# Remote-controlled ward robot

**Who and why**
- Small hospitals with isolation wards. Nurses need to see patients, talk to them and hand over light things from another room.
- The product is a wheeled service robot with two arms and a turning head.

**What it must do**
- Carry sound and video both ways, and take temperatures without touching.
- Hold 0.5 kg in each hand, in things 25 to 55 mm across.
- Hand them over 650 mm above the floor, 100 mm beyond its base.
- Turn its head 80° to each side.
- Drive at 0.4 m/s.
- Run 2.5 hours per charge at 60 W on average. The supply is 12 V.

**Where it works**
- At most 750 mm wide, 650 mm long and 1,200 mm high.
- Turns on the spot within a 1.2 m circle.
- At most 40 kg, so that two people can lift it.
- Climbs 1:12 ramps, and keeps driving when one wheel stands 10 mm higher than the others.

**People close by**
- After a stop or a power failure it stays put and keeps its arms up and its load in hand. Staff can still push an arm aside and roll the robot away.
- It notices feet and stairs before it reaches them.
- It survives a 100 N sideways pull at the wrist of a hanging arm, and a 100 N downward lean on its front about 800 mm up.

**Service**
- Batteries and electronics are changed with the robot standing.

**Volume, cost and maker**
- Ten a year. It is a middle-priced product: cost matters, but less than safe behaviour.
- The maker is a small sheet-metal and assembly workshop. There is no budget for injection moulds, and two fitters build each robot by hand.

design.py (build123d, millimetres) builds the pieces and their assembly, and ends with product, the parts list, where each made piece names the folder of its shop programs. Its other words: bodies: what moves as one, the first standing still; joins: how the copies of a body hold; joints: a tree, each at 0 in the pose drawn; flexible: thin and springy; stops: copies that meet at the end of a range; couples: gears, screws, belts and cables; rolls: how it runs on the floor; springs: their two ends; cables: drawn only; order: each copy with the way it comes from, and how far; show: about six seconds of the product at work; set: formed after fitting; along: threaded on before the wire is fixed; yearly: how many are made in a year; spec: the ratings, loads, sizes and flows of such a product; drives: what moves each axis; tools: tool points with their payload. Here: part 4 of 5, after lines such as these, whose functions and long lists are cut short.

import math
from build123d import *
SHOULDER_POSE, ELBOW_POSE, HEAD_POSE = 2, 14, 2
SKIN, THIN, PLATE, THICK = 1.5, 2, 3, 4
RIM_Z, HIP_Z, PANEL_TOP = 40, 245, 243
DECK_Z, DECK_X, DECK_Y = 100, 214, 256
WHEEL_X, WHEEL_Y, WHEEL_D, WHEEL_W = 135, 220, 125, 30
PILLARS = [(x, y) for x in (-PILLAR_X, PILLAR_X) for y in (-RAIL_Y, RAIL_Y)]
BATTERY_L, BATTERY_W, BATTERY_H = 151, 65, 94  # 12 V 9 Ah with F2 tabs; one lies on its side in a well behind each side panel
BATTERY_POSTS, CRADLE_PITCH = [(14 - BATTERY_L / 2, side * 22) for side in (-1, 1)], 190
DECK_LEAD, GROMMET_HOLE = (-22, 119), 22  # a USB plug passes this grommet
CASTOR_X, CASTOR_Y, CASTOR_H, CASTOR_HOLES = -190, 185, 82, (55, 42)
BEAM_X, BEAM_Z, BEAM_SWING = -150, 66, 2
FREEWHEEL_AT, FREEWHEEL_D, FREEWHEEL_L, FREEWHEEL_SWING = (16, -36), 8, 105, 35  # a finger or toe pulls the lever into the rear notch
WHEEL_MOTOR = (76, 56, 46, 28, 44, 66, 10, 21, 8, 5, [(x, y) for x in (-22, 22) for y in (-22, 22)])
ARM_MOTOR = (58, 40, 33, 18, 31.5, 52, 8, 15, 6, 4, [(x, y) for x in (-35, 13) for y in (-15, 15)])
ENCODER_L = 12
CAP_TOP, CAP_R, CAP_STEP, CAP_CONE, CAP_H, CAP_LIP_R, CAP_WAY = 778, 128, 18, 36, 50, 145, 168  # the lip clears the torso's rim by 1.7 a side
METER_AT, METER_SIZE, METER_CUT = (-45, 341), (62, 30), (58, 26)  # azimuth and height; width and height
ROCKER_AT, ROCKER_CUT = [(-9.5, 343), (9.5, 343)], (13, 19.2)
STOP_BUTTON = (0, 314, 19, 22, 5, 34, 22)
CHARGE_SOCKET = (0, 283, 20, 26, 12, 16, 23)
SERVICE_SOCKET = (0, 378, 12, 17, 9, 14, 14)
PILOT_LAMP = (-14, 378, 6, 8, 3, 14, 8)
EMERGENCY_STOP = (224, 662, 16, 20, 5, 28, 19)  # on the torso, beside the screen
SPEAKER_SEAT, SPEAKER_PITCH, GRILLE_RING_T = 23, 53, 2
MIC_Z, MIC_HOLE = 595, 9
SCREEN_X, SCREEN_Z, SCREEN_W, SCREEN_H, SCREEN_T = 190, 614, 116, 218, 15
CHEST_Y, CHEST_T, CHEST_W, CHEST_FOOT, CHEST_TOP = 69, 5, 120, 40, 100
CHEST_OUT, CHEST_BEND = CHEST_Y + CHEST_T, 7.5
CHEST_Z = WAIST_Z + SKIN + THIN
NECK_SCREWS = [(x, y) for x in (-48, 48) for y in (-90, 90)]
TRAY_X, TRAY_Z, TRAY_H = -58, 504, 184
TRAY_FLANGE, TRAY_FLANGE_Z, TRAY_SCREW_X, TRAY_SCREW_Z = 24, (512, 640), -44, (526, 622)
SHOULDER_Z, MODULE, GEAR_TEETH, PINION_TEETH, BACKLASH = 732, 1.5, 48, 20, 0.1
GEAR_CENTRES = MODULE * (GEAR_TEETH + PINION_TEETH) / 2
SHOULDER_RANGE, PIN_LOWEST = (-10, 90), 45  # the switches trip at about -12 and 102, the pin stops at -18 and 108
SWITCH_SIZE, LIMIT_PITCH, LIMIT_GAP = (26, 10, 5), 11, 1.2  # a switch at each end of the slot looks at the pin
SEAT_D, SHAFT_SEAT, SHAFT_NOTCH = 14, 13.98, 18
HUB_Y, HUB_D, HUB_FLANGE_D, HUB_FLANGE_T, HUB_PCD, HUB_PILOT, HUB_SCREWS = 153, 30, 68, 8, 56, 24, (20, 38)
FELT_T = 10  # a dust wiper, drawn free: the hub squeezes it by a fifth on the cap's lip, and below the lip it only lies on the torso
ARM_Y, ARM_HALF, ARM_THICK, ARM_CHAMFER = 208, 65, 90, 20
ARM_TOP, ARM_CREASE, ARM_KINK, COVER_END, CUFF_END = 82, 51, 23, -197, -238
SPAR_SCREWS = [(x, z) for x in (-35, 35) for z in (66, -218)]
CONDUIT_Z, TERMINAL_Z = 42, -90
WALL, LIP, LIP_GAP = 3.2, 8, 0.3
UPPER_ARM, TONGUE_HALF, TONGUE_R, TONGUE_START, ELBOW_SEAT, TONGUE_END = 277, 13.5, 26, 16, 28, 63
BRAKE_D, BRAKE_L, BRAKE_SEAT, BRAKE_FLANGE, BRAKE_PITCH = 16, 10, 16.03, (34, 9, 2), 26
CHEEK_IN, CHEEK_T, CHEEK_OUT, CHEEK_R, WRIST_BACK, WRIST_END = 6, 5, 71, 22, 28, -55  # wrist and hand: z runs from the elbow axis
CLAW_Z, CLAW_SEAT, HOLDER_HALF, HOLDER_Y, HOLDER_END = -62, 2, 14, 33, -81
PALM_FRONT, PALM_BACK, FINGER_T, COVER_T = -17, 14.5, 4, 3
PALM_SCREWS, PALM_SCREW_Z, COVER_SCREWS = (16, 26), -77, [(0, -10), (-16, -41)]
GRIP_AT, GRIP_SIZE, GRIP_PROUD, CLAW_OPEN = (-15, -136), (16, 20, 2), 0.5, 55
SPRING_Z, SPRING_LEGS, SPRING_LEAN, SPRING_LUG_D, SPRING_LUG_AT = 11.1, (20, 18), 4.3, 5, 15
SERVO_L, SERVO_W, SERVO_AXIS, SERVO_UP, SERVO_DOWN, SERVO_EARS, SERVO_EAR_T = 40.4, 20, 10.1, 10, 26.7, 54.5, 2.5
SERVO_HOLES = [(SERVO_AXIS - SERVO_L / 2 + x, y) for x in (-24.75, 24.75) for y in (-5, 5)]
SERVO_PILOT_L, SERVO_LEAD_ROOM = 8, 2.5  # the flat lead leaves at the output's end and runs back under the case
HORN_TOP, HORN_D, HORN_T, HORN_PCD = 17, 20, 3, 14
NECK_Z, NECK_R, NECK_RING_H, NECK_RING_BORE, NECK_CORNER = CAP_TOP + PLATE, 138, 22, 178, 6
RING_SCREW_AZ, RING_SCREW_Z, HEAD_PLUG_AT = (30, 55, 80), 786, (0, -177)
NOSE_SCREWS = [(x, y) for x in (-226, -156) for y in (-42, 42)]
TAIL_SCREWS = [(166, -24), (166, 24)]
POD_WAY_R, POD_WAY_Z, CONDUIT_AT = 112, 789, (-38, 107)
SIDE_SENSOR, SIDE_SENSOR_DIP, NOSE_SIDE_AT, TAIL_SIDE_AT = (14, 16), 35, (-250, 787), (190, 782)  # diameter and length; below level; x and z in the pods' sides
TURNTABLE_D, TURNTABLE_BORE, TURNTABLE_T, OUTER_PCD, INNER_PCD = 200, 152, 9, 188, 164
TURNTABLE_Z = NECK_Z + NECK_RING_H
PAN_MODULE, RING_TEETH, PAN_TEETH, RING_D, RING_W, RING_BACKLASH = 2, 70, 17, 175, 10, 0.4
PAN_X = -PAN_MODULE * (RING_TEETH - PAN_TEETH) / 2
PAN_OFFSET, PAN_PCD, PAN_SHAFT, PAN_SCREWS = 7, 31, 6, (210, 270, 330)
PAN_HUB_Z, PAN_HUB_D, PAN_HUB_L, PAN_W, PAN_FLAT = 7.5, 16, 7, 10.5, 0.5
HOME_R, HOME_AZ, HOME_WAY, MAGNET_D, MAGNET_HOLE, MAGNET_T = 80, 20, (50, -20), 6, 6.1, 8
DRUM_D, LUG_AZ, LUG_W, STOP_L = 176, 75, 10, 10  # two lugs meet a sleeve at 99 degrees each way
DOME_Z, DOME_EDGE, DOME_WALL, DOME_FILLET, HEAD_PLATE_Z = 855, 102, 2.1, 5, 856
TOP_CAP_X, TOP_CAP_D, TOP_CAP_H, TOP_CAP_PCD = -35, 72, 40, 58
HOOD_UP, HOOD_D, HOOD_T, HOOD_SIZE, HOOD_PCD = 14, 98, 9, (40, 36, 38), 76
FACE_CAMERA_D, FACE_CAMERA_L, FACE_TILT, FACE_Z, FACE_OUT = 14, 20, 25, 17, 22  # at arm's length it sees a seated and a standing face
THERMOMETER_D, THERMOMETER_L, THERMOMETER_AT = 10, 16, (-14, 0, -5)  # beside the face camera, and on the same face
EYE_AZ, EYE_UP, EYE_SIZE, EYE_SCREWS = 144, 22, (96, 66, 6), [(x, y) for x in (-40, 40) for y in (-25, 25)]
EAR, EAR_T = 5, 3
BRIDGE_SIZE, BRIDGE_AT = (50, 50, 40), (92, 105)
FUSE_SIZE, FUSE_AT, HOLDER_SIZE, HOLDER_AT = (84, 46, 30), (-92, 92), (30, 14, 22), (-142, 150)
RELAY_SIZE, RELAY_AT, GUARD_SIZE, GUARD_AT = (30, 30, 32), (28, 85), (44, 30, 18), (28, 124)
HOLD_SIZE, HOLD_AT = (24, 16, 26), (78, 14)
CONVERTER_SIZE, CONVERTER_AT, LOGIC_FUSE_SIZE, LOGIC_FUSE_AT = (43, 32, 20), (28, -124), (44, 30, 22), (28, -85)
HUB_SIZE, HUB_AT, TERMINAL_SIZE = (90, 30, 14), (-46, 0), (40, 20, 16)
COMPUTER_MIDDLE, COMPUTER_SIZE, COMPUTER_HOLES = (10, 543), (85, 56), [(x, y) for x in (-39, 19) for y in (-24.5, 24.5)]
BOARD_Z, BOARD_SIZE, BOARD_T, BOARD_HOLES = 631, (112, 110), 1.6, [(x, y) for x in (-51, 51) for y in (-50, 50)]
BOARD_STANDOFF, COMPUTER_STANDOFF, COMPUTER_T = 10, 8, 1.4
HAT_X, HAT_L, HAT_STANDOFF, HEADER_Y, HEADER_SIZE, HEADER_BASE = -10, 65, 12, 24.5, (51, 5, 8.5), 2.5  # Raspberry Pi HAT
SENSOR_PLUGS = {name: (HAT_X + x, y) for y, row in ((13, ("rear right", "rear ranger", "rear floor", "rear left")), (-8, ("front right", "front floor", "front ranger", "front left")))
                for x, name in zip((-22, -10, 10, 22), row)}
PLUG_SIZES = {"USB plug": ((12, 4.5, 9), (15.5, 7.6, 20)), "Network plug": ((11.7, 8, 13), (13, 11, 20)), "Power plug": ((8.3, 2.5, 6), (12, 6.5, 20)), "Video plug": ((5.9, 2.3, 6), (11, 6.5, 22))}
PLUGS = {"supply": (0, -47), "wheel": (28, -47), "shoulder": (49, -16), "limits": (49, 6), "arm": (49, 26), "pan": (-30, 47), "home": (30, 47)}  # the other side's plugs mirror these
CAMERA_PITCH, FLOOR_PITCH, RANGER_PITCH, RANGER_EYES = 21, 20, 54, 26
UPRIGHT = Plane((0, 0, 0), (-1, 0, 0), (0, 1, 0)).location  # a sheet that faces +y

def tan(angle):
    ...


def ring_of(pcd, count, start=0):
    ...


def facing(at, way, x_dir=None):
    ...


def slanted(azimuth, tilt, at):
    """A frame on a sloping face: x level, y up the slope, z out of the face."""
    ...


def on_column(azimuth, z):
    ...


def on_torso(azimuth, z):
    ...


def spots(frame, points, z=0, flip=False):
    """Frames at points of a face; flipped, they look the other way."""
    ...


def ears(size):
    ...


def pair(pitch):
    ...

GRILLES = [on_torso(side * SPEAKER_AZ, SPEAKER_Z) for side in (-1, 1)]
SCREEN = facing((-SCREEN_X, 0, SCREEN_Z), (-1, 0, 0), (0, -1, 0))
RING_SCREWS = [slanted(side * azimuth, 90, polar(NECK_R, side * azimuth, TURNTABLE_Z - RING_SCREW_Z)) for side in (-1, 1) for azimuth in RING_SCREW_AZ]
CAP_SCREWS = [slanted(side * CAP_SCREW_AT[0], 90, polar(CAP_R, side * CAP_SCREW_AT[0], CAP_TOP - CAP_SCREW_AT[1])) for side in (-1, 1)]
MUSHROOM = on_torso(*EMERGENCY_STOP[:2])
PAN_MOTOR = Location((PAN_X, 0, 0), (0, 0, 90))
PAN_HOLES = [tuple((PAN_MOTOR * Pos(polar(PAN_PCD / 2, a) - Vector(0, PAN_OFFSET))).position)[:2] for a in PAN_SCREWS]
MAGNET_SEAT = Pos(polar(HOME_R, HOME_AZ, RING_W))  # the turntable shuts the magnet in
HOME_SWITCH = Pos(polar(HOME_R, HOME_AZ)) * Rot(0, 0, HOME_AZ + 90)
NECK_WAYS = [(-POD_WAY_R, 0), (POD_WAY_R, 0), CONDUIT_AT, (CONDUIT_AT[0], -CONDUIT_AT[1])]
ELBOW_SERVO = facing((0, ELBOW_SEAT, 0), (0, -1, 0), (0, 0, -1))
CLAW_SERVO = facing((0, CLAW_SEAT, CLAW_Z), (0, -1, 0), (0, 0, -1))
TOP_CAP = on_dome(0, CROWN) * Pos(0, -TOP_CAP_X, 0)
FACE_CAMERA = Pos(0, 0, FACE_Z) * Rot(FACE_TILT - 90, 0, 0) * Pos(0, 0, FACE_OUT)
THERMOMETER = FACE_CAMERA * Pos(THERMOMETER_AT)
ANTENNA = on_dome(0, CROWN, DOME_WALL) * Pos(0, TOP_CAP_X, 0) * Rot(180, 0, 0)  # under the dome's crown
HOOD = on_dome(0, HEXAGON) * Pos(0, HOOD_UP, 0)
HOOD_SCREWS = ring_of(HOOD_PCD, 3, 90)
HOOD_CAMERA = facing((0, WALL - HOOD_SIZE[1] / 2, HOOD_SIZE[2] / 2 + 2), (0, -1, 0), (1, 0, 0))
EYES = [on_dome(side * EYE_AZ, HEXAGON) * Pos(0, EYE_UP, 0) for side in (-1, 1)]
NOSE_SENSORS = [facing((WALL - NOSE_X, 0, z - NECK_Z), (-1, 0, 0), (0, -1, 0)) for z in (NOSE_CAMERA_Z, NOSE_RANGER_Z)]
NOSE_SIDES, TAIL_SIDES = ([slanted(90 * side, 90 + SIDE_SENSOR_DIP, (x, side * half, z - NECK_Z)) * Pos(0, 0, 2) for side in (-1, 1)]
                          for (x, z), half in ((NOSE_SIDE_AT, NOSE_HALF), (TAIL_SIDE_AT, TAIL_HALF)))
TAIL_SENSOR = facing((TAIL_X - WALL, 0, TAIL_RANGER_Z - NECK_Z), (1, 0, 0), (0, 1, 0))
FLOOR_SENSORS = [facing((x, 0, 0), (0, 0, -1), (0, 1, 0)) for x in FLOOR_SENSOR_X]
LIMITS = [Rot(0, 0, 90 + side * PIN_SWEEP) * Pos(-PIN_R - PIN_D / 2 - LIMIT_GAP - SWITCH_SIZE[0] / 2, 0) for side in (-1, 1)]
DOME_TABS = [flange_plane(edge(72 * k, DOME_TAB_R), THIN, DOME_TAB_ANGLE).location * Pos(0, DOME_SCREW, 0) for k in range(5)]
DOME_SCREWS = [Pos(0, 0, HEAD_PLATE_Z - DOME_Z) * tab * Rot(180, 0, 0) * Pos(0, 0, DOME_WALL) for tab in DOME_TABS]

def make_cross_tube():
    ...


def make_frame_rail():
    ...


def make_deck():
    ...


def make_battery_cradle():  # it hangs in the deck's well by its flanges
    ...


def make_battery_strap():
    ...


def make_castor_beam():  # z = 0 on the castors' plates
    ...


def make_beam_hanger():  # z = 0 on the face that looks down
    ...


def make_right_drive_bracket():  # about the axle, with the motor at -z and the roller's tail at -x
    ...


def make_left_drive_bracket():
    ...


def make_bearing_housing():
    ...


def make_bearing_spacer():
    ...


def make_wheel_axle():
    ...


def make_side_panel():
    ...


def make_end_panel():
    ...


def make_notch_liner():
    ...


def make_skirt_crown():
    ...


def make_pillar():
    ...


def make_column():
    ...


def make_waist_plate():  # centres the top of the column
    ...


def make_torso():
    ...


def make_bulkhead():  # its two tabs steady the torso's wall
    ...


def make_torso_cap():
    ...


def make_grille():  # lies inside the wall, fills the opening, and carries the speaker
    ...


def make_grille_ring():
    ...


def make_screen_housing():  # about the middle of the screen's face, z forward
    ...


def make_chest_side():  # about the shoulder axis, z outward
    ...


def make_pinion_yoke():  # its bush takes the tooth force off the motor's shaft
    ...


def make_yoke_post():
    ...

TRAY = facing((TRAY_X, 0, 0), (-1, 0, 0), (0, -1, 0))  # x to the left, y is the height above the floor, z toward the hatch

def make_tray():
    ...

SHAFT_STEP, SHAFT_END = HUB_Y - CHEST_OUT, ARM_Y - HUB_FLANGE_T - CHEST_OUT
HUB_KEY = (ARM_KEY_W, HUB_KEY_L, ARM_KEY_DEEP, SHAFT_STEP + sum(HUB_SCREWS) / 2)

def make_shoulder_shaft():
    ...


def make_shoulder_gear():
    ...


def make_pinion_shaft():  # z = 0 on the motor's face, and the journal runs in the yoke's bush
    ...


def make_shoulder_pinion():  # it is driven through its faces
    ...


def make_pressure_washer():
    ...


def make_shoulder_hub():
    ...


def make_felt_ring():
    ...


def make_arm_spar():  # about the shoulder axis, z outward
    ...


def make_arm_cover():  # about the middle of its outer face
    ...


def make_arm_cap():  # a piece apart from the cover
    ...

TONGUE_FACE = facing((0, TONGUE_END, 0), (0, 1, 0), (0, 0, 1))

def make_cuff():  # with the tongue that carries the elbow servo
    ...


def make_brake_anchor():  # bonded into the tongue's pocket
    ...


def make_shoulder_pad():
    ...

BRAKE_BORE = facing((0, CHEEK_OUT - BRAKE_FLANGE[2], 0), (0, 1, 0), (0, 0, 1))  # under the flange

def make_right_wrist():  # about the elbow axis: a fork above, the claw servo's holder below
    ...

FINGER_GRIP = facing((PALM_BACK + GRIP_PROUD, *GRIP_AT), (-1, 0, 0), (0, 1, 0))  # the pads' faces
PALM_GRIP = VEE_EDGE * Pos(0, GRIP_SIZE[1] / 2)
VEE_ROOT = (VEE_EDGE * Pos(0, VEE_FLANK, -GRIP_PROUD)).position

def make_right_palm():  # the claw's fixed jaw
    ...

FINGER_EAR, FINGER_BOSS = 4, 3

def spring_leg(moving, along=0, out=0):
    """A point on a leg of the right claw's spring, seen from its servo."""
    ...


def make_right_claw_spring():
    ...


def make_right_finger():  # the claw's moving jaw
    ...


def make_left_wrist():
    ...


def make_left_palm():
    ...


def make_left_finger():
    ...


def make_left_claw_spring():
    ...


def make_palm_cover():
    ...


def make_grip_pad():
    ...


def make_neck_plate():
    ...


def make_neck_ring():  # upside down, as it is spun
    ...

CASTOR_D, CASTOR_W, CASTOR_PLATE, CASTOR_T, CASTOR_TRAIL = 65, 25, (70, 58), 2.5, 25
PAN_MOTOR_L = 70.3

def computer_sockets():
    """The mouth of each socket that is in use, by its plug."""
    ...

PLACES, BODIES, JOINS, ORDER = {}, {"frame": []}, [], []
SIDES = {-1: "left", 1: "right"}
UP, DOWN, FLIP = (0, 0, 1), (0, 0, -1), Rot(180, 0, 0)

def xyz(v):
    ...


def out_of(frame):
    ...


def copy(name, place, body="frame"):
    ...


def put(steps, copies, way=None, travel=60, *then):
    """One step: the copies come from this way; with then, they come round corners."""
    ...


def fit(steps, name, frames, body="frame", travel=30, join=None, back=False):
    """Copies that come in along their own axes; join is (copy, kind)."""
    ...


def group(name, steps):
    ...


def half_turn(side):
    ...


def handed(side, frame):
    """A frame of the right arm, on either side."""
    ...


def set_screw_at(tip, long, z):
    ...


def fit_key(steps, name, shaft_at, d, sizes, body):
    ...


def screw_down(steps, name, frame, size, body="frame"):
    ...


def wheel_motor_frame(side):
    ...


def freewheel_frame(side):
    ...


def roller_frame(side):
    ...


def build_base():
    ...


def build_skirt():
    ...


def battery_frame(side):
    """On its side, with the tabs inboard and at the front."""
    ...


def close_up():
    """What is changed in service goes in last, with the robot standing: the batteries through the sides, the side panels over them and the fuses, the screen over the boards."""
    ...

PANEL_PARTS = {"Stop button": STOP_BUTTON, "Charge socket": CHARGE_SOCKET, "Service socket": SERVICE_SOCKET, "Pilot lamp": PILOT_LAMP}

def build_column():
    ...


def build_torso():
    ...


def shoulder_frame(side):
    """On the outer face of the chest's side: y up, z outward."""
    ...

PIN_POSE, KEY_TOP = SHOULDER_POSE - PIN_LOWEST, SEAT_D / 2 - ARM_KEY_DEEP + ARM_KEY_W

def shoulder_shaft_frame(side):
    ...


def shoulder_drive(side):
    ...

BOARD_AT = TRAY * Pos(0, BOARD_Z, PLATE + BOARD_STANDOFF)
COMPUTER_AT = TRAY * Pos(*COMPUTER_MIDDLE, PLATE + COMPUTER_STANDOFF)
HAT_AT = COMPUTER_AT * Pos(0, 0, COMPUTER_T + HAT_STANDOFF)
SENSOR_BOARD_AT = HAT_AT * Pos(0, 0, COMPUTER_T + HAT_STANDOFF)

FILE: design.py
def tray_screws(side, y):
    return [facing((TRAY_SCREW_X, side * y, z), (0, side, 0)) for z in TRAY_SCREW_Z]


def build_chest():
    steps = []
    tray = put(steps, copy("Tray", TRAY))
    fit(steps, "Clinch nut M4", [nut * FLIP for side in SIDES for nut in tray_screws(side, CHEST_Y - PLATE)], travel=10, join=(tray, "press"))
    fit(steps, "Standoff M3x13", spots(BOARD_AT, BOARD_HOLES, -PLATE - BOARD_STANDOFF), join=(tray, "press"), back=True)
    fit(steps, "Standoff M2.5x11", spots(COMPUTER_AT, COMPUTER_HOLES, -PLATE - COMPUTER_STANDOFF), join=(tray, "press"), back=True)
    fit(steps, "Controller board", [BOARD_AT])
    fit(steps, "Button screw M3x6", spots(BOARD_AT, BOARD_HOLES, BOARD_T))
    computer, = fit(steps, "Computer", [COMPUTER_AT])
    fit(steps, "Hexagon standoff", spots(COMPUTER_AT, COMPUTER_HOLES, COMPUTER_T))
    fit(steps, "Amplifier", [HAT_AT])
    fit(steps, "Hexagon standoff", spots(HAT_AT, COMPUTER_HOLES, COMPUTER_T))
    fit(steps, "Sensor board", [SENSOR_BOARD_AT])
    fit(steps, "Button screw M2.5x6", spots(SENSOR_BOARD_AT, COMPUTER_HOLES, BOARD_T))
    for side in SIDES:
        put(steps, shoulder_drive(side), (0, side, 0))
        fit(steps, "Button screw M4x10", tray_screws(side, CHEST_OUT))
    put(ORDER, group("chest", steps), UP, 330)
    fit(ORDER, "Flange screw M6x16", spots(Pos(), PILLARS, CHEST_Z + CHEST_T), travel=330)  # on a long driver; the pillars' tips already hold the stack in line
    for name, mouths in computer_sockets().items():  # through the hatch
        for frame in [COMPUTER_AT * mouth for mouth in mouths]:
            round_the_hat = [(-40, 0, 0), (0, 0, 90)] if out_of(frame).Z < -0.5 else [(-91.5 - frame.position.X, 0, 0), (-27, 44, 25)]
            JOINS.append([put(ORDER, copy(name, frame), out_of(frame), 15, *round_the_hat, (-130, 0, 0)), computer, "press"])
    cap = Pos(0, 0, CAP_TOP) * FLIP
    put(ORDER, copy("Torso cap", cap), UP)
    fit(ORDER, "Tapping screw 2.9x9.5", [cap * screw for screw in CAP_SCREWS])


def fit_sensor(steps, name, frame, pitch, then, body="frame"):
    put(steps, copy(name, frame, body), -out_of(frame), 6, then)
    fit(steps, "Button screw M3x8", spots(frame, pair(pitch), WALL), body)


def build_neck():
    steps, top, under = [], Pos(0, 0, NECK_Z), Pos(0, 0, CAP_TOP)
    plate = put(steps, copy("Neck plate", under))
    fit(steps, "Standoff M4x23", spots(under, ring_of(OUTER_PCD, 4)), join=(plate, "press"), back=True)
    fit(steps, "Large grommet", spots(under, [(0, 0), *NECK_WAYS, HOME_WAY]), join=(plate, "snap"))
    for frame in FLOOR_SENSORS:
        fit(steps, "Floor sensor", [top * frame], back=True)
        fit(steps, "Button screw M3x8", spots(top * frame, pair(FLOOR_PITCH), PLATE))
    pinion = under * Location((PAN_X, 0, 0), (0, 0, HEAD_POSE * RING_TEETH / PAN_TEETH + 180))
    put(steps, [copy("Pan motor", under * PAN_MOTOR), copy("Pan motor shaft", pinion, "pan pinion")], DOWN)
    fit(steps, "Button screw M3x6", spots(top, PAN_HOLES))
    pinion *= Pos(0, 0, PAN_HUB_Z + PAN_HUB_L)
    put(steps, copy("Pan pinion", pinion, "pan pinion"), UP)
    fit(steps, "Set screw M3x5", [pinion * set_screw_at(PAN_SHAFT / 2 - PAN_FLAT, 5, -PAN_HUB_L / 2)], "pan pinion")
    fit(steps, "Home switch", [top * HOME_SWITCH])
    fit(steps, "Button screw M3x8", spots(top * HOME_SWITCH, pair(LIMIT_PITCH), 5))
    nose = zip(("Camera", "Ranger"), NOSE_SENSORS, (CAMERA_PITCH, RANGER_PITCH))
    for name, sensors, flanks, screws in (("Front pod", nose, NOSE_SIDES, NOSE_SCREWS), ("Rear pod", [("Ranger", TAIL_SENSOR, RANGER_PITCH)], TAIL_SIDES, TAIL_SCREWS)):
        bench = []
        pod = put(bench, copy(name, top))
        for sensor, frame, pitch in sensors:
            fit_sensor(bench, sensor, top * frame, pitch, (0, 0, -90))
        fit(bench, "Side sensor", [top * frame for frame in flanks], join=(pod, "glue"))
        put(steps, group(name.lower(), bench), UP)
        fit(steps, "Tapping screw 4.2x16", spots(under, screws, 0, True))
    put(ORDER, group("neck", steps), UP, 90)
    fit(ORDER, "Button screw M4x10", spots(top, NECK_SCREWS))
    upside_down = Pos(0, 0, TURNTABLE_Z) * FLIP
    ring = put(ORDER, copy("Neck ring", upside_down), UP, 80)
    fit(ORDER, "Ring grommet", spots(upside_down, NECK_WAYS[2:]), join=(ring, "snap"), back=True)
    fit(ORDER, "Tapping screw 2.9x9.5", [upside_down * screw for screw in RING_SCREWS])


def arm_frame(side):
    return Pos(0, side * ARM_Y, SHOULDER_Z) * Rot(0, SHOULDER_POSE, 0)


def forearm_frame(side):
    return arm_frame(side) * Pos(0, 0, -UPPER_ARM) * Rot(0, ELBOW_POSE, 0)


def fit_servo(steps, name, case_at, horn_at, body, driven):
    put(steps, [copy(name, case_at, body), copy(name + " horn", horn_at, driven)], out_of(case_at), 60)
    fit(steps, "Tapping screw 2.9x9.5", spots(case_at, SERVO_HOLES, SERVO_EAR_T), body)

def build_arm(side):
    name, lower, upright = SIDES[side], forearm_frame(side), arm_frame(side) * half_turn(side)
    arm, forearm, finger, out = f"{name} upper arm", f"{name} forearm", f"{name} finger", (0, side, 0)
    on_hand = lambda frame: lower * handed(side, frame)
    along, ahead = out_of(arm_frame(side)), -Plane(lower).x_dir
    inserts = lambda low, high: [upright * facing((x, PLATE, z), (0, -1, 0)) for x, z in SPAR_SCREWS if low < z < high]

    blade, hand, jaw = [], [], []
    moving = put(blade, copy(f"{name.title()} finger", lower, finger))
    fit(blade, "Grip pad", [on_hand(FINGER_GRIP) * Pos(0, 0, -GRIP_SIZE[2])], finger, join=(moving, "glue"))
    wrist = put(hand, copy(f"{name.title()} wrist", lower, forearm))
    fit(hand, "Insert M3", spots(on_hand(BRAKE_BORE), pair(BRAKE_PITCH)), forearm, 15, (wrist, "press"))
    fit_servo(hand, "Claw servo", on_hand(CLAW_SERVO), on_hand(CLAW_SERVO), forearm, finger)
    fit(hand, f"{name.title()} claw spring", [on_hand(CLAW_SERVO)], forearm)
    put(hand, group(f"{name} finger", blade), (0, -side, 0))
    fit(hand, "Button screw M3x10", spots(on_hand(CLAW_SERVO), ring_of(HORN_PCD, 4), HORN_TOP + FINGER_BOSS + FINGER_EAR), finger)
    palm = put(jaw, copy(f"{name.title()} palm", lower, forearm))
    fit(jaw, "Grip pad", [on_hand(PALM_GRIP) * Pos(0, 0, -GRIP_SIZE[2])], forearm, join=(palm, "glue"))

    shell, elbow = [], upright * Pos(0, 0, -UPPER_ARM)
    cuff = put(shell, copy("Cuff", upright, arm))
    fit(shell, "Insert M4", inserts(CUFF_END, COVER_END), arm, 15, (cuff, "press"))  # melted in
    fit(shell, "Brake anchor", [elbow * TONGUE_FACE * Pos(0, 0, -PLATE)], arm, 15, (cuff, "glue"))
    fit_servo(shell, "Elbow servo", elbow * ELBOW_SERVO, on_hand(ELBOW_SERVO), arm, forearm)
    cover = put(shell, copy("Arm cover", upright * Pos(0, ARM_THICK - SKIN, (ARM_CREASE + COVER_END) / 2) * UPRIGHT, arm), along)
    cap = put(shell, copy("Arm cap", upright, arm), along)
    JOINS.extend([[cover, cuff, "glue"], [cap, cover, "glue"]])
    fit(shell, "Insert M4", inserts(ARM_CREASE, ARM_TOP), arm, 15, (cap, "glue"))
    pad = (ARM_HALF - ARM_CHAMFER / 2, side * (ARM_THICK - ARM_CHAMFER / 2), ARM_CREASE - 2)
    fit(shell, "Shoulder pad", [arm_frame(side) * slanted(45 * side, 90, pad)], arm, join=(cover, "glue"))

    steps, spar, hub_at = [], upright * UPRIGHT, shoulder_shaft_frame(side) * Pos(0, 0, SHAFT_STEP)
    plate = put(steps, copy("Arm spar", spar, arm))
    fit(steps, "Small grommet", [spar * Pos(0, CONDUIT_Z, 0)], arm, join=(plate, "snap"))
    put(steps, copy("Shoulder hub", hub_at, arm), (0, -side, 0))
    fit(steps, "Cap screw M5x10", spots(spar, ring_of(HUB_PCD, 4, 45), PLATE), arm)
    screw_down(steps, "Terminal block", spar * Pos(0, TERMINAL_Z, PLATE), TERMINAL_SIZE, arm)
    put(steps, group(f"{name} arm shell", shell), out, 80)
    fit(steps, "Button screw M4x8", [upright * facing((x, 0, z), (0, -1, 0)) for x, z in SPAR_SCREWS], arm)
    put(steps, group(f"{name} hand", hand), -along, 70)
    fit(steps, "Button screw M3x6", spots(on_hand(ELBOW_SERVO), ring_of(HORN_PCD, 4), ELBOW_SEAT - CHEEK_IN - 2), forearm)
    put(steps, [copy("Elbow brake", on_hand(BRAKE_BORE), forearm), copy("Elbow brake shaft", elbow * TONGUE_FACE, arm)], out)
    fit(steps, "Button screw M3x6", spots(on_hand(BRAKE_BORE), pair(BRAKE_PITCH), BRAKE_FLANGE[2]), forearm)
    put(steps, group(f"{name} palm", jaw), ahead)
    fit(steps, "Tapping screw 2.9x9.5", [on_hand(facing((PALM_FRONT, y, PALM_SCREW_Z), (-1, 0, 0), UP)) for y in PALM_SCREWS], forearm)
    put(steps, copy("Palm cover", lower * facing((PALM_BACK + COVER_T * (side < 0), 0, 0), (side, 0, 0), out), forearm), -ahead, 30)
    fit(steps, "Tapping screw 2.9x9.5", [on_hand(facing((PALM_BACK + COVER_T, y, z), (1, 0, 0), UP)) for y, z in COVER_SCREWS], forearm)
    fit(ORDER, "Felt ring", [hub_at * Pos(0, 0, -FELT_T)], travel=80)
    fit_key(ORDER, "Hub key", shoulder_shaft_frame(side), SEAT_D, HUB_KEY, arm)
    put(ORDER, group(f"{name} arm", steps), out, 80)
    fit(ORDER, "Set screw M6x6", [hub_at * set_screw_at(KEY_TOP, 6, z) for z in HUB_SCREWS], arm)


HEAD = Rot(0, 0, HEAD_POSE)
DOME = HEAD * Pos(0, 0, DOME_Z)


def build_head():
    gear_steps, gear_at = [], HEAD * Pos(0, 0, TURNTABLE_Z - RING_W)
    put(gear_steps, copy("Ring gear", gear_at, "head"))
    fit(gear_steps, "Home magnet", [gear_at * MAGNET_SEAT * Pos(0, 0, -MAGNET_T)], "head")

    steps, plate_at, seat = [], HEAD * Pos(0, 0, HEAD_PLATE_Z), Pos(0, 0, TURNTABLE_Z)
    put(steps, [copy("Turntable outer ring", seat), copy("Turntable inner ring", HEAD * seat, "head")])
    put(steps, group("ring gear", gear_steps), DOWN)
    put(steps, copy("Head drum", HEAD * seat * Pos(0, 0, TURNTABLE_T), "head"), UP)
    bench, hub = [], plate_at * Location((*HUB_AT, THIN), (0, 0, 90))
    plate = put(bench, copy("Head plate", plate_at, "head"))
    fit(bench, "Clinch nut M4", [plate_at * tab * Pos(0, 0, THIN) for tab in DOME_TABS], "head", 10, (plate, "press"))
    fit(bench, "Ring grommet", [plate_at], "head", join=(plate, "snap"))
    fit(bench, "Head plate plug", spots(plate_at, [HEAD_PLUG_AT], 0, True), "head", join=(plate, "snap"))
    fit(bench, "USB hub", [hub], "head")
    fit(bench, "Button screw M3x10", spots(hub, ears(HUB_SIZE), EAR_T), "head")
    fit(bench, "Lock nut M3", spots(hub, ears(HUB_SIZE), -THIN, True), "head")
    put(steps, group("head plate", bench), UP)
    fit(steps, "Cap screw M4x65", spots(plate_at, ring_of(INNER_PCD, 4, 45), THIN), "head", 75)
    put(ORDER, group("head base", steps), UP, 80)
    front, *others = spots(seat, ring_of(OUTER_PCD, 4, 180), TURNTABLE_T - 0.5)
    fit(ORDER, "Countersunk screw M4x20", others, travel=80)
    fit(ORDER, "Spacer M4x10", [front], travel=80)
    fit(ORDER, "Cap screw M4x30", [front * Pos(0, 0, STOP_L)], travel=80)

    hood = []
    put(hood, copy("Camera hood", DOME * HOOD, "head"))
    fit_sensor(hood, "Camera", DOME * HOOD * HOOD_CAMERA, CAMERA_PITCH, out_of(DOME * HOOD) * -45, "head")
    steps, bench = [], []
    cap = put(bench, copy("Top cap", DOME * TOP_CAP, "head"))
    for name, frame, travel in (("Thermometer", THERMOMETER, 14), ("Face camera", FACE_CAMERA, 10)):
        lens = DOME * TOP_CAP * frame
        JOINS.append([put(bench, copy(name, lens, "head"), -out_of(lens), travel, (0, 0, -45)), cap, "glue"])
    dome = put(steps, copy("Dome", DOME, "head"))
    fit(steps, "Antenna", [DOME * ANTENNA], "head", join=(dome, "glue"))
    put(steps, group("top cap", bench), UP)
    fit(steps, "Tapping screw 2.9x9.5", spots(DOME * TOP_CAP, ring_of(TOP_CAP_PCD, 3, 30), -DOME_WALL, True), "head")
    put(steps, group("camera hood", hood), out_of(DOME * HOOD))
    fit(steps, "Button screw M3x16", spots(DOME * HOOD, HOOD_SCREWS, HOOD_T), "head")
    fit(steps, "Lock nut M3", spots(DOME * HOOD, HOOD_SCREWS, -DOME_WALL, True), "head")
    for eye in EYES:
        put(steps, [copy(name, DOME * eye, "head") for name in ("Eye display", "Eye glass")], out_of(DOME * eye))
        fit(steps, "Button screw M3x6", spots(DOME * eye, EYE_SCREWS, -DOME_WALL, True), "head")
    put(ORDER, group("dome", steps), UP, 80)
    fit(ORDER, "Dome screw", [DOME * screw for screw in DOME_SCREWS], "head")


build_base()
build_skirt()
build_column()
build_torso()
build_chest()
build_neck()
build_arm(-1)
build_arm(1)
build_head()
close_up()

# ---------------------------------------------------------------- Cables

CABLES, FLAT_LEAD = [], 1.3
CORD, RED, SIGNAL, CONDUIT = "black rubber", "red rubber", "#8d9296 plastic", "grey rubber"


def cable(d, finish, *corners):
    """Straight runs and bends of 3.6 diameters; a corner is a point on the frame, or (body, point)."""
    bodies = [c[0] if isinstance(c, tuple) and len(c) == 2 else "frame" for c in corners]
    points = [Vector(c[1] if isinstance(c, tuple) and len(c) == 2 else c) for c in corners]
    ways = [(b - a).normalized() for a, b in zip(points, points[1:])]
    through = [[bodies[0], xyz(points[0]), xyz(ways[0])]]
    for body, point, before, after in zip(bodies[1:], points[1:], ways, ways[1:]):
        tangent = 3.6 * d * tan(before.get_angle(after) / 2)
        through += [[body, xyz(point - before * tangent), xyz(before)], [body, xyz(point + after * tangent), xyz(after)]] if tangent > 0.5 else [[body, xyz(point), xyz(before)]]
    CABLES.append({"d": d, "finish": finish, "through": through + [[bodies[-1], xyz(points[-1]), xyz(ways[-1])]]})


def at(frame, x=0, y=0, z=0):
    return (frame * Pos(x, y, z)).position


def behind(azimuth, z, deep, run, x=0, y=0):
    """A terminal on the back of a panel part, and the corner that its lead runs to."""
    return [at(on_column(azimuth, z), x, y, -deep), at(on_column(azimuth, z), x, y, -deep - run)]


def plug(name, side=1, run=28):
    x, y = PLUGS[name]
    return [at(BOARD_AT, -side * x, y, BOARD_T), at(BOARD_AT, -side * x, y, BOARD_T + run)]


def port(name, n=0, run=14):
    """The back of one of the computer's plugs, and the corner that its lead runs to."""
    mouth, long = COMPUTER_AT * computer_sockets()[name][n], PLUG_SIZES[name][1][2]
    return [at(mouth, z=long), at(mouth, z=long + run)]


def audio_plug(x):
    high = COMPUTER_T + HEADER_SIZE[2]
    return [at(HAT_AT, x, 2 - HEADER_Y, high), at(HAT_AT, x, 2 - HEADER_Y, high + 12)]


def sensor_plug(name, run):
    return [at(SENSOR_BOARD_AT, *SENSOR_PLUGS[name], BOARD_T), at(SENSOR_BOARD_AT, *SENSOR_PLUGS[name], BOARD_T + run)]


def on_top(middle, size, x=0, y=0, run=0):
    """A terminal on top of a module on the deck, or a point above it."""
    return Vector(middle[0] + x, middle[1] + y, DECK_Z + PLATE + size[2] + run)


def down_to(middle, size, x, y, z):
    """The last corner of a lead, at height z, and its terminal."""
    end = on_top(middle, size, x, y)
    return [Vector(end.X, end.Y, z), end]


def mirrored(middle, side):
    return middle[0], side * middle[1]


UNDER_CROWN, UNDER_TRAY = HIP_Z - 25, TRAY_Z - 50
MAIN_FUSES, MOTOR_FUSES = FUSE_AT, mirrored(FUSE_AT, -1)


def trunk(x, y, low=UNDER_CROWN, high=UNDER_TRAY):
    """Down through the torso's floor and the skirt's crown."""
    return [(x, y, high), (x, y, low)]


def wire_base():
    fuse_x, (gx, gy) = FUSE_AT[0] + FUSE_SIZE[0] / 2, DECK_LEAD
    for side in SIDES:
        holder, block, bridge = (mirrored(middle, side) for middle in (HOLDER_AT, FUSE_AT, BRIDGE_AT))
        plus, minus = (at(battery_frame(side), x + 6, y, BATTERY_H + 3) for x, y in BATTERY_POSTS)
        rise = lambda tab, z: [tab, tab + (17 + 6 * (tab.Z < DECK_Z), 0, 0), Vector(tab.X + 17 + 6 * (tab.Z < DECK_Z), tab.Y, z)]
        cable(4.5, RED, *rise(plus, 172), *down_to(holder, HOLDER_SIZE, 0, side * 8, 172))
        cable(4.5, CORD, *rise(minus, 152), *down_to(block, FUSE_SIZE, 12, side * 18, 152))
        cable(4.5, RED, *down_to(holder, HOLDER_SIZE, 0, -side * 8, 160)[::-1], *([(-136, 0, 160)] if side < 0 else []), *down_to(MAIN_FUSES, FUSE_SIZE, -36, side * 6, 160))
        motor = wheel_motor_frame(side)
        tail = at(motor, WHEEL_MOTOR[3] - WHEEL_MOTOR[0] - WHEEL_MOTOR[5] - ENCODER_L, 0, -WHEEL_MOTOR[2] / 2)
        inlet = lambda y, z: (BRIDGE_AT[0] - BRIDGE_SIZE[1] / 2, side * (gy + y), z)
        cable(7.5, CORD, tail + (0, -side * 2, 0), (gx, side * (gy - 2), tail.Z), (gx, side * (gy - 2), 135), inlet(-2, 135))
        cable(3, SIGNAL, tail + (0, side * 5, 0), (gx, side * (gy + 5), tail.Z), (gx, side * (gy + 5), 128), inlet(5, 128))
        start, corner = plug("wheel", side, 32)
        cable(4, SIGNAL, start, corner, (corner.X, corner.Y, 500), (corner.X, side * 20, UNDER_TRAY + 12), *trunk(17, side * 16, high=UNDER_TRAY + 12), (22, side * 80, UNDER_CROWN), *down_to(bridge, BRIDGE_SIZE, -21, -side * 14, 200))
    cable(7.5, CORD, *down_to(MOTOR_FUSES, FUSE_SIZE, 30, -6, 190)[::-1], *down_to(mirrored(BRIDGE_AT, -1), BRIDGE_SIZE, 0, 0, 190))
    cable(7.5, CORD, *down_to(MOTOR_FUSES, FUSE_SIZE, 17, 8, 178)[::-1], (-70, -5, 178), (20, 35, 178), (30, 100, 178), *down_to(BRIDGE_AT, BRIDGE_SIZE, 0, 8, 178))
    cable(7, CORD, *down_to(MAIN_FUSES, FUSE_SIZE, -20, -16, 172)[::-1], *down_to(MOTOR_FUSES, FUSE_SIZE, -20, 16, 172))
    cable(7, RED, (fuse_x, RELAY_AT[1], 126), (RELAY_AT[0] - RELAY_SIZE[0] / 2, RELAY_AT[1], 126))
    cable(7, RED, *down_to(RELAY_AT, RELAY_SIZE, -8, -6, 164)[::-1], (0, -FUSE_AT[1] + 12, 164), (-20, -FUSE_AT[1], 126), (fuse_x, -FUSE_AT[1], 126))
    cable(2, CORD, (fuse_x, RELAY_AT[1] + 10, 114), (RELAY_AT[0] - RELAY_SIZE[0] / 2, RELAY_AT[1] + 10, 114))
    cable(3.5, CORD, (fuse_x, 104, 114), (-10, 104, 114), (GUARD_AT[0] - GUARD_SIZE[0] / 2, GUARD_AT[1] - 11, 114))
    cable(4.5, CORD, (CONVERTER_AT[0], CONVERTER_AT[1] + CONVERTER_SIZE[1] / 2, 112), (LOGIC_FUSE_AT[0], LOGIC_FUSE_AT[1] - LOGIC_FUSE_SIZE[1] / 2, 112))
    start, corner = plug("supply", run=56)
    cable(7.5, CORD, start, corner, (corner.X, 0, 535), (-112, 0, UNDER_TRAY), *trunk(-19, 0, 205), (-78, -20, 205), *down_to(MOTOR_FUSES, FUSE_SIZE, 4, 8, 205))
    main, starter = (behind(*rocker, 12.5, 14, y=-5) for rocker in ROCKER_AT)
    charge = lambda run, x=0, y=0: behind(*CHARGE_SOCKET[:2], CHARGE_SOCKET[5], run, x, y)
    stop = lambda run, y: behind(*STOP_BUTTON[:2], STOP_BUTTON[5], run, y=y)
    lamp = behind(*PILOT_LAMP[:2], PILOT_LAMP[5], 12)
    meter = lambda y, run, x=23: behind(*METER_AT, 13, run, x, y)
    cable(4, CORD, *charge(70), (9, 6, UNDER_CROWN - 10), (-30, 90, UNDER_CROWN - 10), *down_to(MAIN_FUSES, FUSE_SIZE, 30, 4, 190))
    cable(3.5, RED, main[0], (2, 12, main[0].Z), (2, 12, UNDER_CROWN), (8, 100, UNDER_CROWN - 10), *down_to(GUARD_AT, GUARD_SIZE, 8, 10, 170))
    cable(3, CORD, *meter(-10, 80, 12), (-2, 4, 290), (-9, 16, UNDER_CROWN), (-28, 80, UNDER_CROWN), *down_to(MAIN_FUSES, FUSE_SIZE, 17, 4, 200))
    cable(3.5, CORD, *meter(6, 60), (21, -4, 290), (21, -4, 175), (27, -55, 175), (-2, -70, 175), (-2, -110, 175), *down_to(CONVERTER_AT, CONVERTER_SIZE, -19, -10, 175))
    for n, below in enumerate((stop(56, -4), charge(70, y=6))):  # the emergency stop lies between stop button and charge socket
        tab, x, y, z = 4 * n - 2, 8 + 3 * n, -80 - 3 * n, 496 + 3 * n
        cable(2, SIGNAL, *below, *trunk(x, -12, 335, z)[::-1], (x, -32, z), (-18, y, z), (-52, y, 520), (-52, y, 640),
              at(MUSHROOM, tab, 0, -EMERGENCY_STOP[5] - 8), at(MUSHROOM, tab, 0, -EMERGENCY_STOP[5]))
    cable(3, CORD, *behind(*ROCKER_AT[1], 12.5, 52), (10, 16, 300), (10, 16, 185), *down_to(HOLD_AT, HOLD_SIZE, -6, 0, 185))
    cable(3, CORD, *down_to(HOLD_AT, HOLD_SIZE, 6, 0, 155)[::-1], (80, 70, 155), *down_to(RELAY_AT, RELAY_SIZE, 9, 8, 155))
    cable(2, SIGNAL, *charge(56, 5, -4), (23, 5, UNDER_CROWN - 20), (30, 70, UNDER_CROWN - 20), *down_to(RELAY_AT, RELAY_SIZE, 9, 0, 165))
    cable(2.5, RED, *behind(*ROCKER_AT[0], 12.5, 20, -3, 0), *reversed(meter(-6, 8)))
    cable(2, RED, *behind(*ROCKER_AT[0], 12.5, 10, 3, 5), *reversed(behind(*ROCKER_AT[1], 12.5, 10, -3, 5)))
    cable(2, RED, *behind(*ROCKER_AT[0], 12.5, 12, -3, 5), *reversed(lamp))
    cable(1.5, CORD, *behind(*PILOT_LAMP[:2], PILOT_LAMP[5], 20, y=1.5), *reversed(meter(9, 16, 15)))
    cable(2, SIGNAL, starter[0], (50, 10, starter[0].Z), *reversed(stop(13, 4)))
    end, corner = port("Network plug", run=19)
    cable(3.5, SIGNAL, *behind(*SERVICE_SOCKET[:2], SERVICE_SOCKET[5], 76), (8, -8, UNDER_TRAY), (-64, -35, UNDER_TRAY), (-85, -91, 500), (-85, -93, 533), corner, end)


def wire_chest():
    screen = lambda x, run=0: at(SCREEN, x, -88, -SCREEN_T - run)
    five_volts = lambda n, x, y, high: [*trunk(x, y, UNDER_CROWN - 5 * n, high), *down_to(LOGIC_FUSE_AT, LOGIC_FUSE_SIZE, -5 - 10 * n, 9, UNDER_CROWN - 5 * n - 15)]
    end, corner = port("Power plug", run=20)
    cable(4.5, CORD, end, corner, *five_volts(0, -4, -22, corner.Z))
    cable(3.5, CORD, screen(-22), screen(-22, 60), (-115, 22, UNDER_TRAY - 12), *five_volts(1, -11, -19, UNDER_TRAY - 12))
    end, corner = port("Video plug", run=18)
    cable(3.5, CORD, end, corner, (-112, corner.Y - 6, corner.Z), screen(13, 63), screen(13))
    end, corner = port("USB plug", 1, 12)
    cable(3, CORD, end, corner, (corner.X, corner.Y, 496), (-115, -22, 496), screen(22, 60), screen(22))
    end, corner = port("USB plug", 2, 27)
    pico = at(BOARD_AT, 0, BOARD_SIZE[1] / 2 - 1, BOARD_T + 1.5)
    cable(3, CORD, end, corner, (corner.X, corner.Y, 620), (-82, -66, 660), (-76, -40, 702), (pico.X, 0, 702), pico)
    behind_tray = lambda x, y: [*audio_plug(x), (at(HAT_AT, z=22).X, y, TRAY_Z - 16), (45, y, TRAY_Z - 16)]
    for side, grille in zip(SIDES, GRILLES):
        magnet, under = at(grille, 0, -22.5, -SPEAKER_SEAT - 23), at(grille, 0, -150, -SPEAKER_SEAT - 23)
        cable(3, CORD, *behind_tray(HAT_X - 16 * side, 6 * side + 6), under, magnet)
    mic = on_torso(0, MIC_Z)
    cable(3, SIGNAL, *behind_tray(HAT_X - 6, 6), (95, 0, TRAY_Z), at(mic, z=-32), at(mic, z=-8))
    start, corner = plug("pan", -1, 30)
    tail = at(Pos(0, 0, CAP_TOP) * PAN_MOTOR, 0, 15 - PAN_OFFSET, 6 - PAN_MOTOR_L)
    cable(4, CORD, start, corner, (corner.X, 0, tail.Z), tail)
    start, corner = plug("home", -1, 16)
    switch = Pos(0, 0, NECK_Z + 2.5) * HOME_SWITCH
    cable(3, SIGNAL, start, corner, (corner.X, -12, 694), (*HOME_WAY, 694), (*HOME_WAY, NECK_Z + 9), at(switch, -36, 5, 0), at(switch, -22), at(switch, -13))
    way = lambda x, y, up: [(x - math.copysign(1, x) * up, y, 745), (x - math.copysign(1, x) * up, y, POD_WAY_Z + up), (math.copysign(156, x), y, POD_WAY_Z + up)]
    top = Pos(0, 0, NECK_Z)
    camera, ranger, rear, ahead, astern = (top * frame for frame in (*NOSE_SENSORS, TAIL_SENSOR, *FLOOR_SENSORS))
    end, corner = port("USB plug", 3, 12)
    cable(3, CORD, end, corner, (corner.X, corner.Y, 615), (-112, -50, 635), (-POD_WAY_R + 4, -12, 725), *way(-POD_WAY_R, 0, 3.5), at(camera, z=-45), at(camera, z=-10))

    def forward(name, y, up):
        start, corner = sensor_plug(name, 22)
        return [start, corner, (corner.X, corner.Y, 650), *way(-POD_WAY_R, y, up)]

    def rearward(name, y, up):
        start, corner = sensor_plug(name, 17)
        lane = 14 + corner.Y / 3
        return [start, corner, (corner.X, corner.Y, 610), (-106, lane, 660), (-84, lane, 699), (62, lane, 699), (POD_WAY_R - up, y, 720), *way(POD_WAY_R, y, up)[1:]]

    cable(3, SIGNAL, *forward("front ranger", -2, 0.5), at(ranger, z=-45), at(ranger, z=-10))
    cable(3, SIGNAL, *forward("front floor", 2, 0.5), at(ahead, 2, 30, -3), at(ahead, 2, 8, -3))
    cable(3, SIGNAL, *rearward("rear ranger", 1, 3), at(rear, 0, 5, -20), at(rear, 0, 5, -10))
    cable(3, SIGNAL, *rearward("rear floor", -1, -3)[:-1], at(astern, -1, -8, -5))
    for (side, name), nose, tail in zip(SIDES.items(), NOSE_SIDES, TAIL_SIDES):
        into = lambda frame: [at(top * frame, z=-SIDE_SENSOR[1] - 7), at(top * frame, z=-SIDE_SENSOR[1])]
        cable(2.5, SIGNAL, *forward(f"front {name}", side * 3.5, -2.5), (-230, side * 22, 798), *into(nose))
        cable(2.5, SIGNAL, *rearward(f"rear {name}", side * 3.5, 0), (180, side * 8, 794), *into(tail))


def wire_arm(side):
    name, upper, lower = SIDES[side], arm_frame(side), forearm_frame(side)
    on_arm = lambda x, y, z: (f"{name} upper arm", at(upper, x, side * y, z))
    on_hand = lambda x, y, z: (f"{name} forearm", at(lower, x, side * y, z))
    start, corner = plug("shoulder", side)
    tail = at(shoulder_frame(side), 0, ARM_MOTOR[3] - ARM_MOTOR[0] - ARM_MOTOR[5] - ENCODER_L - GEAR_CENTRES, ARM_MOTOR[2] / 2)
    cable(4, CORD, start, corner, (-84, side * 78, 595), (-40, tail.Y, 555), (0, tail.Y, 555), tail)
    start, corner = plug("limits", side, 22)
    front, rear = (shoulder_frame(side) * switch * Pos(0, 0, SWITCH_SIZE[2] / 2) for switch in LIMITS[::-side])
    cable(3, SIGNAL, start, corner, (-76, side * 80, 640), (-70, side * 78, 680), at(front, -26), at(front, -13))
    flank = lambda switch, run: at(switch, -9, math.copysign(5 + run, Plane(switch).y_dir.Z))
    over = [(flank(switch, 8).X, side * (CHEST_OUT + 6), 763) for switch in (front, rear)]
    cable(2.5, SIGNAL, flank(front, 0), flank(front, 8), *over, flank(rear, 8), flank(rear, 0))
    block, sole = PLATE + TERMINAL_SIZE[2] / 2, TERMINAL_Z - TERMINAL_SIZE[1] / 2
    x, y = CONDUIT_AT
    cable(7, CONDUIT, *plug("arm", side, 33), (-97, side * 82, 688), (x, side * y, 700), (x, side * y, 842), (-20, side * 172, 842), on_arm(0, -32, CONDUIT_Z),
          on_arm(0, 48, CONDUIT_Z), on_arm(0, 48, TERMINAL_Z), on_arm(0, PLATE + TERMINAL_SIZE[2], TERMINAL_Z))
    gap, under, notch = TONGUE_START - 1, SERVO_DOWN + SERVO_LEAD_ROOM - 0.8, CLAW_Z + SERVO_L - SERVO_AXIS + 2.3  # the claw's lead passes between tongue and horn, close to the axis
    for x, finish in zip((-FLAT_LEAD, 0, FLAT_LEAD), (CORD, RED, "#e0b020 plastic")):  # minus, plus and bus of each servo's flat lead
        cable(FLAT_LEAD, finish, on_arm(x + 6, block, sole), on_arm(x + 6, block, -130), on_arm(x, ELBOW_SEAT + under, -200), on_arm(x, ELBOW_SEAT + under, -SERVO_AXIS - UPPER_ARM))
        cable(FLAT_LEAD, finish, on_arm(x - 6, block, sole), on_arm(x - 6, block, -130), on_arm(x, gap - 1, -200), on_arm(x, gap - 1, CUFF_END - 4), on_arm(x - 7.5, gap, 3 - UPPER_ARM),
              on_hand(x - 6, gap, -8), on_hand(x, gap, -20), on_hand(x, gap, notch), on_hand(x, CLAW_SEAT + under, notch), on_hand(x, CLAW_SEAT + under, CLAW_Z - SERVO_AXIS))

def wire_head():
    hub = HEAD * Location((*HUB_AT, HEAD_PLATE_Z + THIN + HUB_SIZE[2]), (0, 0, 90))
    on_head = lambda frame, x=0, y=0, z=0: ("head", at(frame, x, y, z))
    end, corner = port("USB plug", 0, 20)
    to_hub = lambda side: [(-72, side * 30, 744), (-25, side * 28, 744), (0, side * 3, 744), on_head(HEAD, 0, side * 3, 910), on_head(hub, side * 6, z=38), on_head(hub, side * 6)]
    cable(4.5, CORD, end, corner, (-64, corner.Y, 570), (-64, -84, 650), (-70, -60, 700), *to_hub(-1))
    cable(3.5, CORD, *down_to(LOGIC_FUSE_AT, LOGIC_FUSE_SIZE, 5, 9, UNDER_CROWN - 25)[::-1], (3, -22, UNDER_CROWN - 10), (3, -22, 640), (0, 3, 680), *to_hub(1)[3:])
    for x, frame in zip((-36, 36, 24), (DOME * EYES[0], DOME * EYES[1], DOME * ANTENNA * Pos(0, 0, 10) * FLIP)):
        cable(3, CORD, on_head(hub, x, z=-4), on_head(hub, x, z=60), on_head(frame, z=-45), on_head(frame))
    cap = DOME * TOP_CAP
    cable(3, CORD, on_head(hub, -24, z=-4), on_head(hub, -24, z=60), on_head(cap, 0, -5, -45), on_head(cap * FACE_CAMERA, z=-FACE_CAMERA_L - 8), on_head(cap * FACE_CAMERA, z=-FACE_CAMERA_L))
    cable(2, CORD, on_head(hub, -12, z=-4), on_head(hub, -12, z=60), on_head(cap, -6, 0, -45), on_head(cap, -6, -3, 0), on_head(cap * THERMOMETER, z=-THERMOMETER_L - 7), on_head(cap * THERMOMETER, z=-THERMOMETER_L))
    hood, lens = DOME * HOOD, HOOD_CAMERA.position
    cable(3, CORD, on_head(hub, 12, z=-4), on_head(hub, 12, z=70), on_head(hood, 0, 8, -50), on_head(hood, 0, 8, lens.Z), on_head(hood, 0, lens.Y + 10, lens.Z))


wire_base()
wire_chest()
wire_arm(-1)
wire_arm(1)
wire_head()

# ---------------------------------------------------------------- Pieces, joints and drives

SHEET, SPUN, BAR, STEEL, PETG = "aluminium 5052-H32", "aluminium 3003-H14", "aluminium 6061-T6", "steel C45", "PETG"
BARE, BLACKENED, WHITE, BLACK = "aluminium", "blackened steel", "white paint", "black paint"
WHITE_PLASTIC, GREY_PLASTIC, BLACK_PLASTIC = "white plastic", "#8d9296 plastic", "black plastic"
PITCH = {2.5: 0.45, 3: 0.5, 4: 0.7, 5: 0.8, 6: 1, 8: 1.25}
SCREW_NORMS = {"Cap": "ISO4762", "Button": "ISO7380", "Countersunk": "ISO10642", "Set": "ISO4026", "Tapping": "TAPPING"}
WORM_12V = "worm gear motor 12 V 60 W 76 rpm, 3 N m, 76 x 56, self-locking, with freewheel lever and Hall encoder, shaft 10 mm with fitted key 3 x 3 x 14"
WORM_SLOW = "worm gear motor 12 V 10 rpm, 3.5 N m, 58 x 40, self-locking, with Hall encoder, shaft 8 mm with cross hole"
PAN_GEAR_MOTOR = "gear motor 37 mm, 12 V, 35 rpm, 0.7 N m, with encoder"
SERVOS = {"Elbow servo": ("serial bus servo standard 70 g, steel gears, 12 V 3.3 A, 5 N m, with current limit, position and heat feedback, 25-tooth disc horn", 70),
          "Claw servo": ("serial bus servo standard 65 g, steel gears, 12 V 2.5 A, 3.2 N m, with current limit, position and heat feedback, 25-tooth disc horn", 65)}
CASTOR = "plate swivel castor with a 65 mm rubber wheel, 82 high, 50 kg"
MUSHROOM_STOP = "emergency stop button 16 mm, 40 mm head, twist release, 1 NC, 5 A"
TORQUE_INSERT = "one-way friction torque hinge insert, 1.2 N m within 20% over its life, body 16 x 10, shaft 8 with two flats; one of each hand"


def made(material, finish, *names):
    return {name: {"folder": name.lower().replace(" ", "_"), "material": material, "finish": finish} for name in names}


def bought(what, material, finish, grams, threads=()):
    return {"bought": what, "material": material, "finish": finish, "grams": grams} | ({"threads": list(threads)} if threads else {})


def tapped(d, points, start, end, male=False, pitch=None):
    return [{"male": male, "d": d, "pitch": pitch or PITCH[d], "from": xyz((x, y, start)), "to": xyz((x, y, end))} for x, y in points]


def panel_part(name, what, finish, grams, material="brass"):
    d = (PANEL_PARTS | {"Emergency stop": EMERGENCY_STOP})[name][2]
    pitch = 1 if d > 8 else 0.5
    return {name: bought(what, material, finish, grams, tapped(d, [(0, 0)], 0, -10, True, pitch)),
            name + " nut": bought(f"panel nut M{d}x{pitch}", "brass", "chrome", round(d * d / 120, 1), tapped(d, [(0, 0)], 0, 3, pitch=pitch))}


def hinge(name, on, moves, at, axis, ends=None):
    return {"name": name, "type": "hinge", "on": on, "moves": moves, "at": xyz(at), "axis": list(axis)} | ({"range": list(ends)} if ends else {})


JOINTS = [hinge("pan", "frame", "head", (0, 0, TURNTABLE_Z), UP, (-90 - HEAD_POSE, 90 - HEAD_POSE)), hinge("pan motor", "frame", "pan pinion", (PAN_X, 0, NECK_Z), UP),
          hinge("castor beam", "frame", "castor beam", (BEAM_X, 0, BEAM_Z), (1, 0, 0), (-BEAM_SWING, BEAM_SWING)) | {"holds_by": "load"}]  # an uneven floor rocks it
STOPS = [{"joint": "castor beam", "at": side * BEAM_SWING, "between": [f"Buffer-{n}", "Deck-1"]} for n, side in enumerate(SIDES, 1)]
COUPLES = [{"follows": "pan motor", "drive": "pan", "ratio": RING_TEETH / PAN_TEETH, "between": ["Pan pinion-1", "Ring gear-1"]}]
DRIVES = [{"joint": "pan", "by": ["Pan motor-1", "Pan motor shaft-1"], "rated": 2.6, "peak": 4, "speed": 45}]
TOOLS, WHEELS, SPRINGS = [], [], []
for n, (side, name) in enumerate(SIDES.items(), 1):
    pivot, lower, across = Vector(CASTOR_X, side * CASTOR_Y, CASTOR_H), forearm_frame(side), (0, 1, 0)
    JOINTS += [
        hinge(f"{name} wheel", "frame", f"{name} wheel", (WHEEL_X, side * WHEEL_Y, WHEEL_D / 2), across),
        hinge(f"{name} roller", "frame", f"{name} roller", roller_frame(side).position, across),
        hinge(f"{name} freewheel", "frame", f"{name} freewheel lever", freewheel_frame(side).position, (0, 0, -side), (0, FREEWHEEL_SWING)) | {"holds_by": [f"Freewheel lever-{n}", f"Wheel motor-{n}"]},
        hinge(f"{name} castor swivel", "castor beam", f"{name} castor fork", pivot, UP),
        hinge(f"{name} castor wheel", f"{name} castor fork", f"{name} castor wheel", (pivot.X + CASTOR_TRAIL, pivot.Y, CASTOR_D / 2), across),
        hinge(f"{name} shoulder", "frame", f"{name} upper arm", arm_frame(side).position, across, [end - SHOULDER_POSE for end in SHOULDER_RANGE]),
        hinge(f"{name} shoulder motor", "frame", f"{name} shoulder pinion", (0, side * CHEST_Y, SHOULDER_Z - GEAR_CENTRES), across),
        hinge(f"{name} elbow", f"{name} upper arm", f"{name} forearm", (lower * Pos(0, side * ELBOW_SEAT, 0)).position, across, (-ELBOW_POSE, 90 - ELBOW_POSE))
        | {"holds_by": [f"Elbow brake-{n}", f"Elbow brake shaft-{n}"]},
        hinge(f"{name} claw", f"{name} forearm", f"{name} finger", (lower * Pos(0, 0, CLAW_Z)).position, (0, -1, 0), (0, CLAW_OPEN)),
    ]
    COUPLES.append({"follows": f"{name} shoulder motor", "drive": f"{name} shoulder", "ratio": -GEAR_TEETH / PINION_TEETH, "between": [f"Shoulder pinion-{n}", f"Shoulder gear-{n}"]})
    DRIVES += [
        {"joint": f"{name} wheel", "by": [f"Wheel motor-{n}", f"Wheel motor shaft-{n}"], "rated": 3, "peak": 8, "speed": 456},
        {"joint": f"{name} shoulder", "by": [f"Shoulder motor-{n}", f"Shoulder motor shaft-{n}"], "rated": 8, "peak": 10, "speed": 20},  # the clutch sets the peak
        {"joint": f"{name} elbow", "by": [f"Elbow servo-{n}", f"Elbow servo horn-{n}"], "rated": 1.7, "peak": 5, "speed": 60},
        {"joint": f"{name} claw", "by": [f"Claw servo-{n}", f"Claw servo horn-{n}"], "rated": 1, "peak": 3.2, "speed": 60},
    ]
    TOOLS.append({"on": f"{name.title()} palm-1", "at": xyz((lower * Pos(PALM_BACK, side * VEE_ROOT.Y, VEE_ROOT.Z)).position), "payload_kg": 0.5})
    fixed, moving = (xyz(at(lower * handed(side, CLAW_SERVO), tip.X, side * tip.Y, tip.Z)) for tip in map(spring_leg, (0, 1), SPRING_LEGS))
    SPRINGS.append({"copy": f"{name.title()} claw spring-1", "from": [f"{name} forearm", fixed], "to": [f"{name} finger", moving]})
    WHEELS += [[f"{name} wheel", f"Tyre-{n}"], [f"{name} castor wheel", f"Castor wheel-{n}"]]


def copies(name, piece):
    return [place * piece for place in PLACES[name]]


if __name__ == "__main__":
    assembly = Compound(children=[
        *copies("Cross tube", make_cross_tube()),  # Cross tube
        *copies("Frame rail", make_frame_rail()),  # Frame rail
        *copies("Deck", make_deck()),  # Deck
        *copies("Battery cradle", make_battery_cradle()),  # Battery cradle
        *copies("Battery strap", make_battery_strap()),  # Battery strap
        *copies("Castor beam", make_castor_beam()),  # Castor beam
        *copies("Beam hanger", make_beam_hanger()),  # Beam hanger
        *copies("Pillar", make_pillar()),  # Pillar
        *copies("Left drive bracket", make_left_drive_bracket()),  # Left drive bracket
        *copies("Right drive bracket", make_right_drive_bracket()),  # Right drive bracket
        *copies("Bearing housing", make_bearing_housing()),  # Bearing housing
        *copies("Bearing spacer", make_bearing_spacer()),  # Bearing spacer
        *copies("Wheel axle", make_wheel_axle()),  # Wheel axle
        *copies("Side panel", make_side_panel()),  # Side panel
        *copies("End panel", make_end_panel()),  # End panel
        *copies("Notch liner", make_notch_liner()),  # Notch liner
        *copies("Skirt crown", make_skirt_crown()),  # Skirt crown
        *copies("Column", make_column()),  # Column
        *copies("Waist plate", make_waist_plate()),  # Waist plate
        *copies("Torso", make_torso()),  # Torso
        *copies("Bulkhead", make_bulkhead()),  # Bulkhead
        *copies("Torso cap", make_torso_cap()),  # Torso cap
        *copies("Grille", make_grille()),  # Grille
        *copies("Grille ring", make_grille_ring()),  # Grille ring
        *copies("Screen housing", make_screen_housing()),  # Screen housing
        *copies("Chest side", make_chest_side()),  # Chest side
        *copies("Pinion yoke", make_pinion_yoke()),  # Pinion yoke
        *copies("Yoke post", make_yoke_post()),  # Yoke post
        *copies("Tray", make_tray()),  # Tray
        *copies("Shoulder shaft", make_shoulder_shaft()),  # Shoulder shaft
        *copies("Shoulder gear", make_shoulder_gear()),  # Shoulder gear
        *copies("Shoulder pinion", make_shoulder_pinion()),  # Shoulder pinion
        *copies("Pinion shaft", make_pinion_shaft()),  # Pinion shaft
        *copies("Pressure washer", make_pressure_washer()),  # Pressure washer
        *copies("Shoulder hub", make_shoulder_hub()),  # Shoulder hub
        *copies("Felt ring", make_felt_ring()),  # Felt ring
        *copies("Arm spar", make_arm_spar()),  # Arm spar
        *copies("Arm cover", make_arm_cover()),  # Arm cover
        *copies("Arm cap", make_arm_cap()),  # Arm cap
        *copies("Cuff", make_cuff()),  # Cuff
        *copies("Shoulder pad", make_shoulder_pad()),  # Shoulder pad
        *copies("Brake anchor", make_brake_anchor()),  # Brake anchor
        *copies("Left wrist", make_left_wrist()),  # Left wrist
        *copies("Right wrist", make_right_wrist()),  # Right wrist
        *copies("Left palm", make_left_palm()),  # Left palm
        *copies("Right palm", make_right_palm()),  # Right palm
        *copies("Left finger", make_left_finger()),  # Left finger
        *copies("Right finger", make_right_finger()),  # Right finger
        *copies("Left claw spring", make_left_claw_spring()),  # Left claw spring
        *copies("Right claw spring", make_right_claw_spring()),  # Right claw spring
        *copies("Palm cover", make_palm_cover()),  # Palm cover
        *copies("Grip pad", make_grip_pad()),  # Grip pad
        *copies("Neck plate", make_neck_plate()),  # Neck plate
        *copies("Neck ring", make_neck_ring()),  # Neck ring
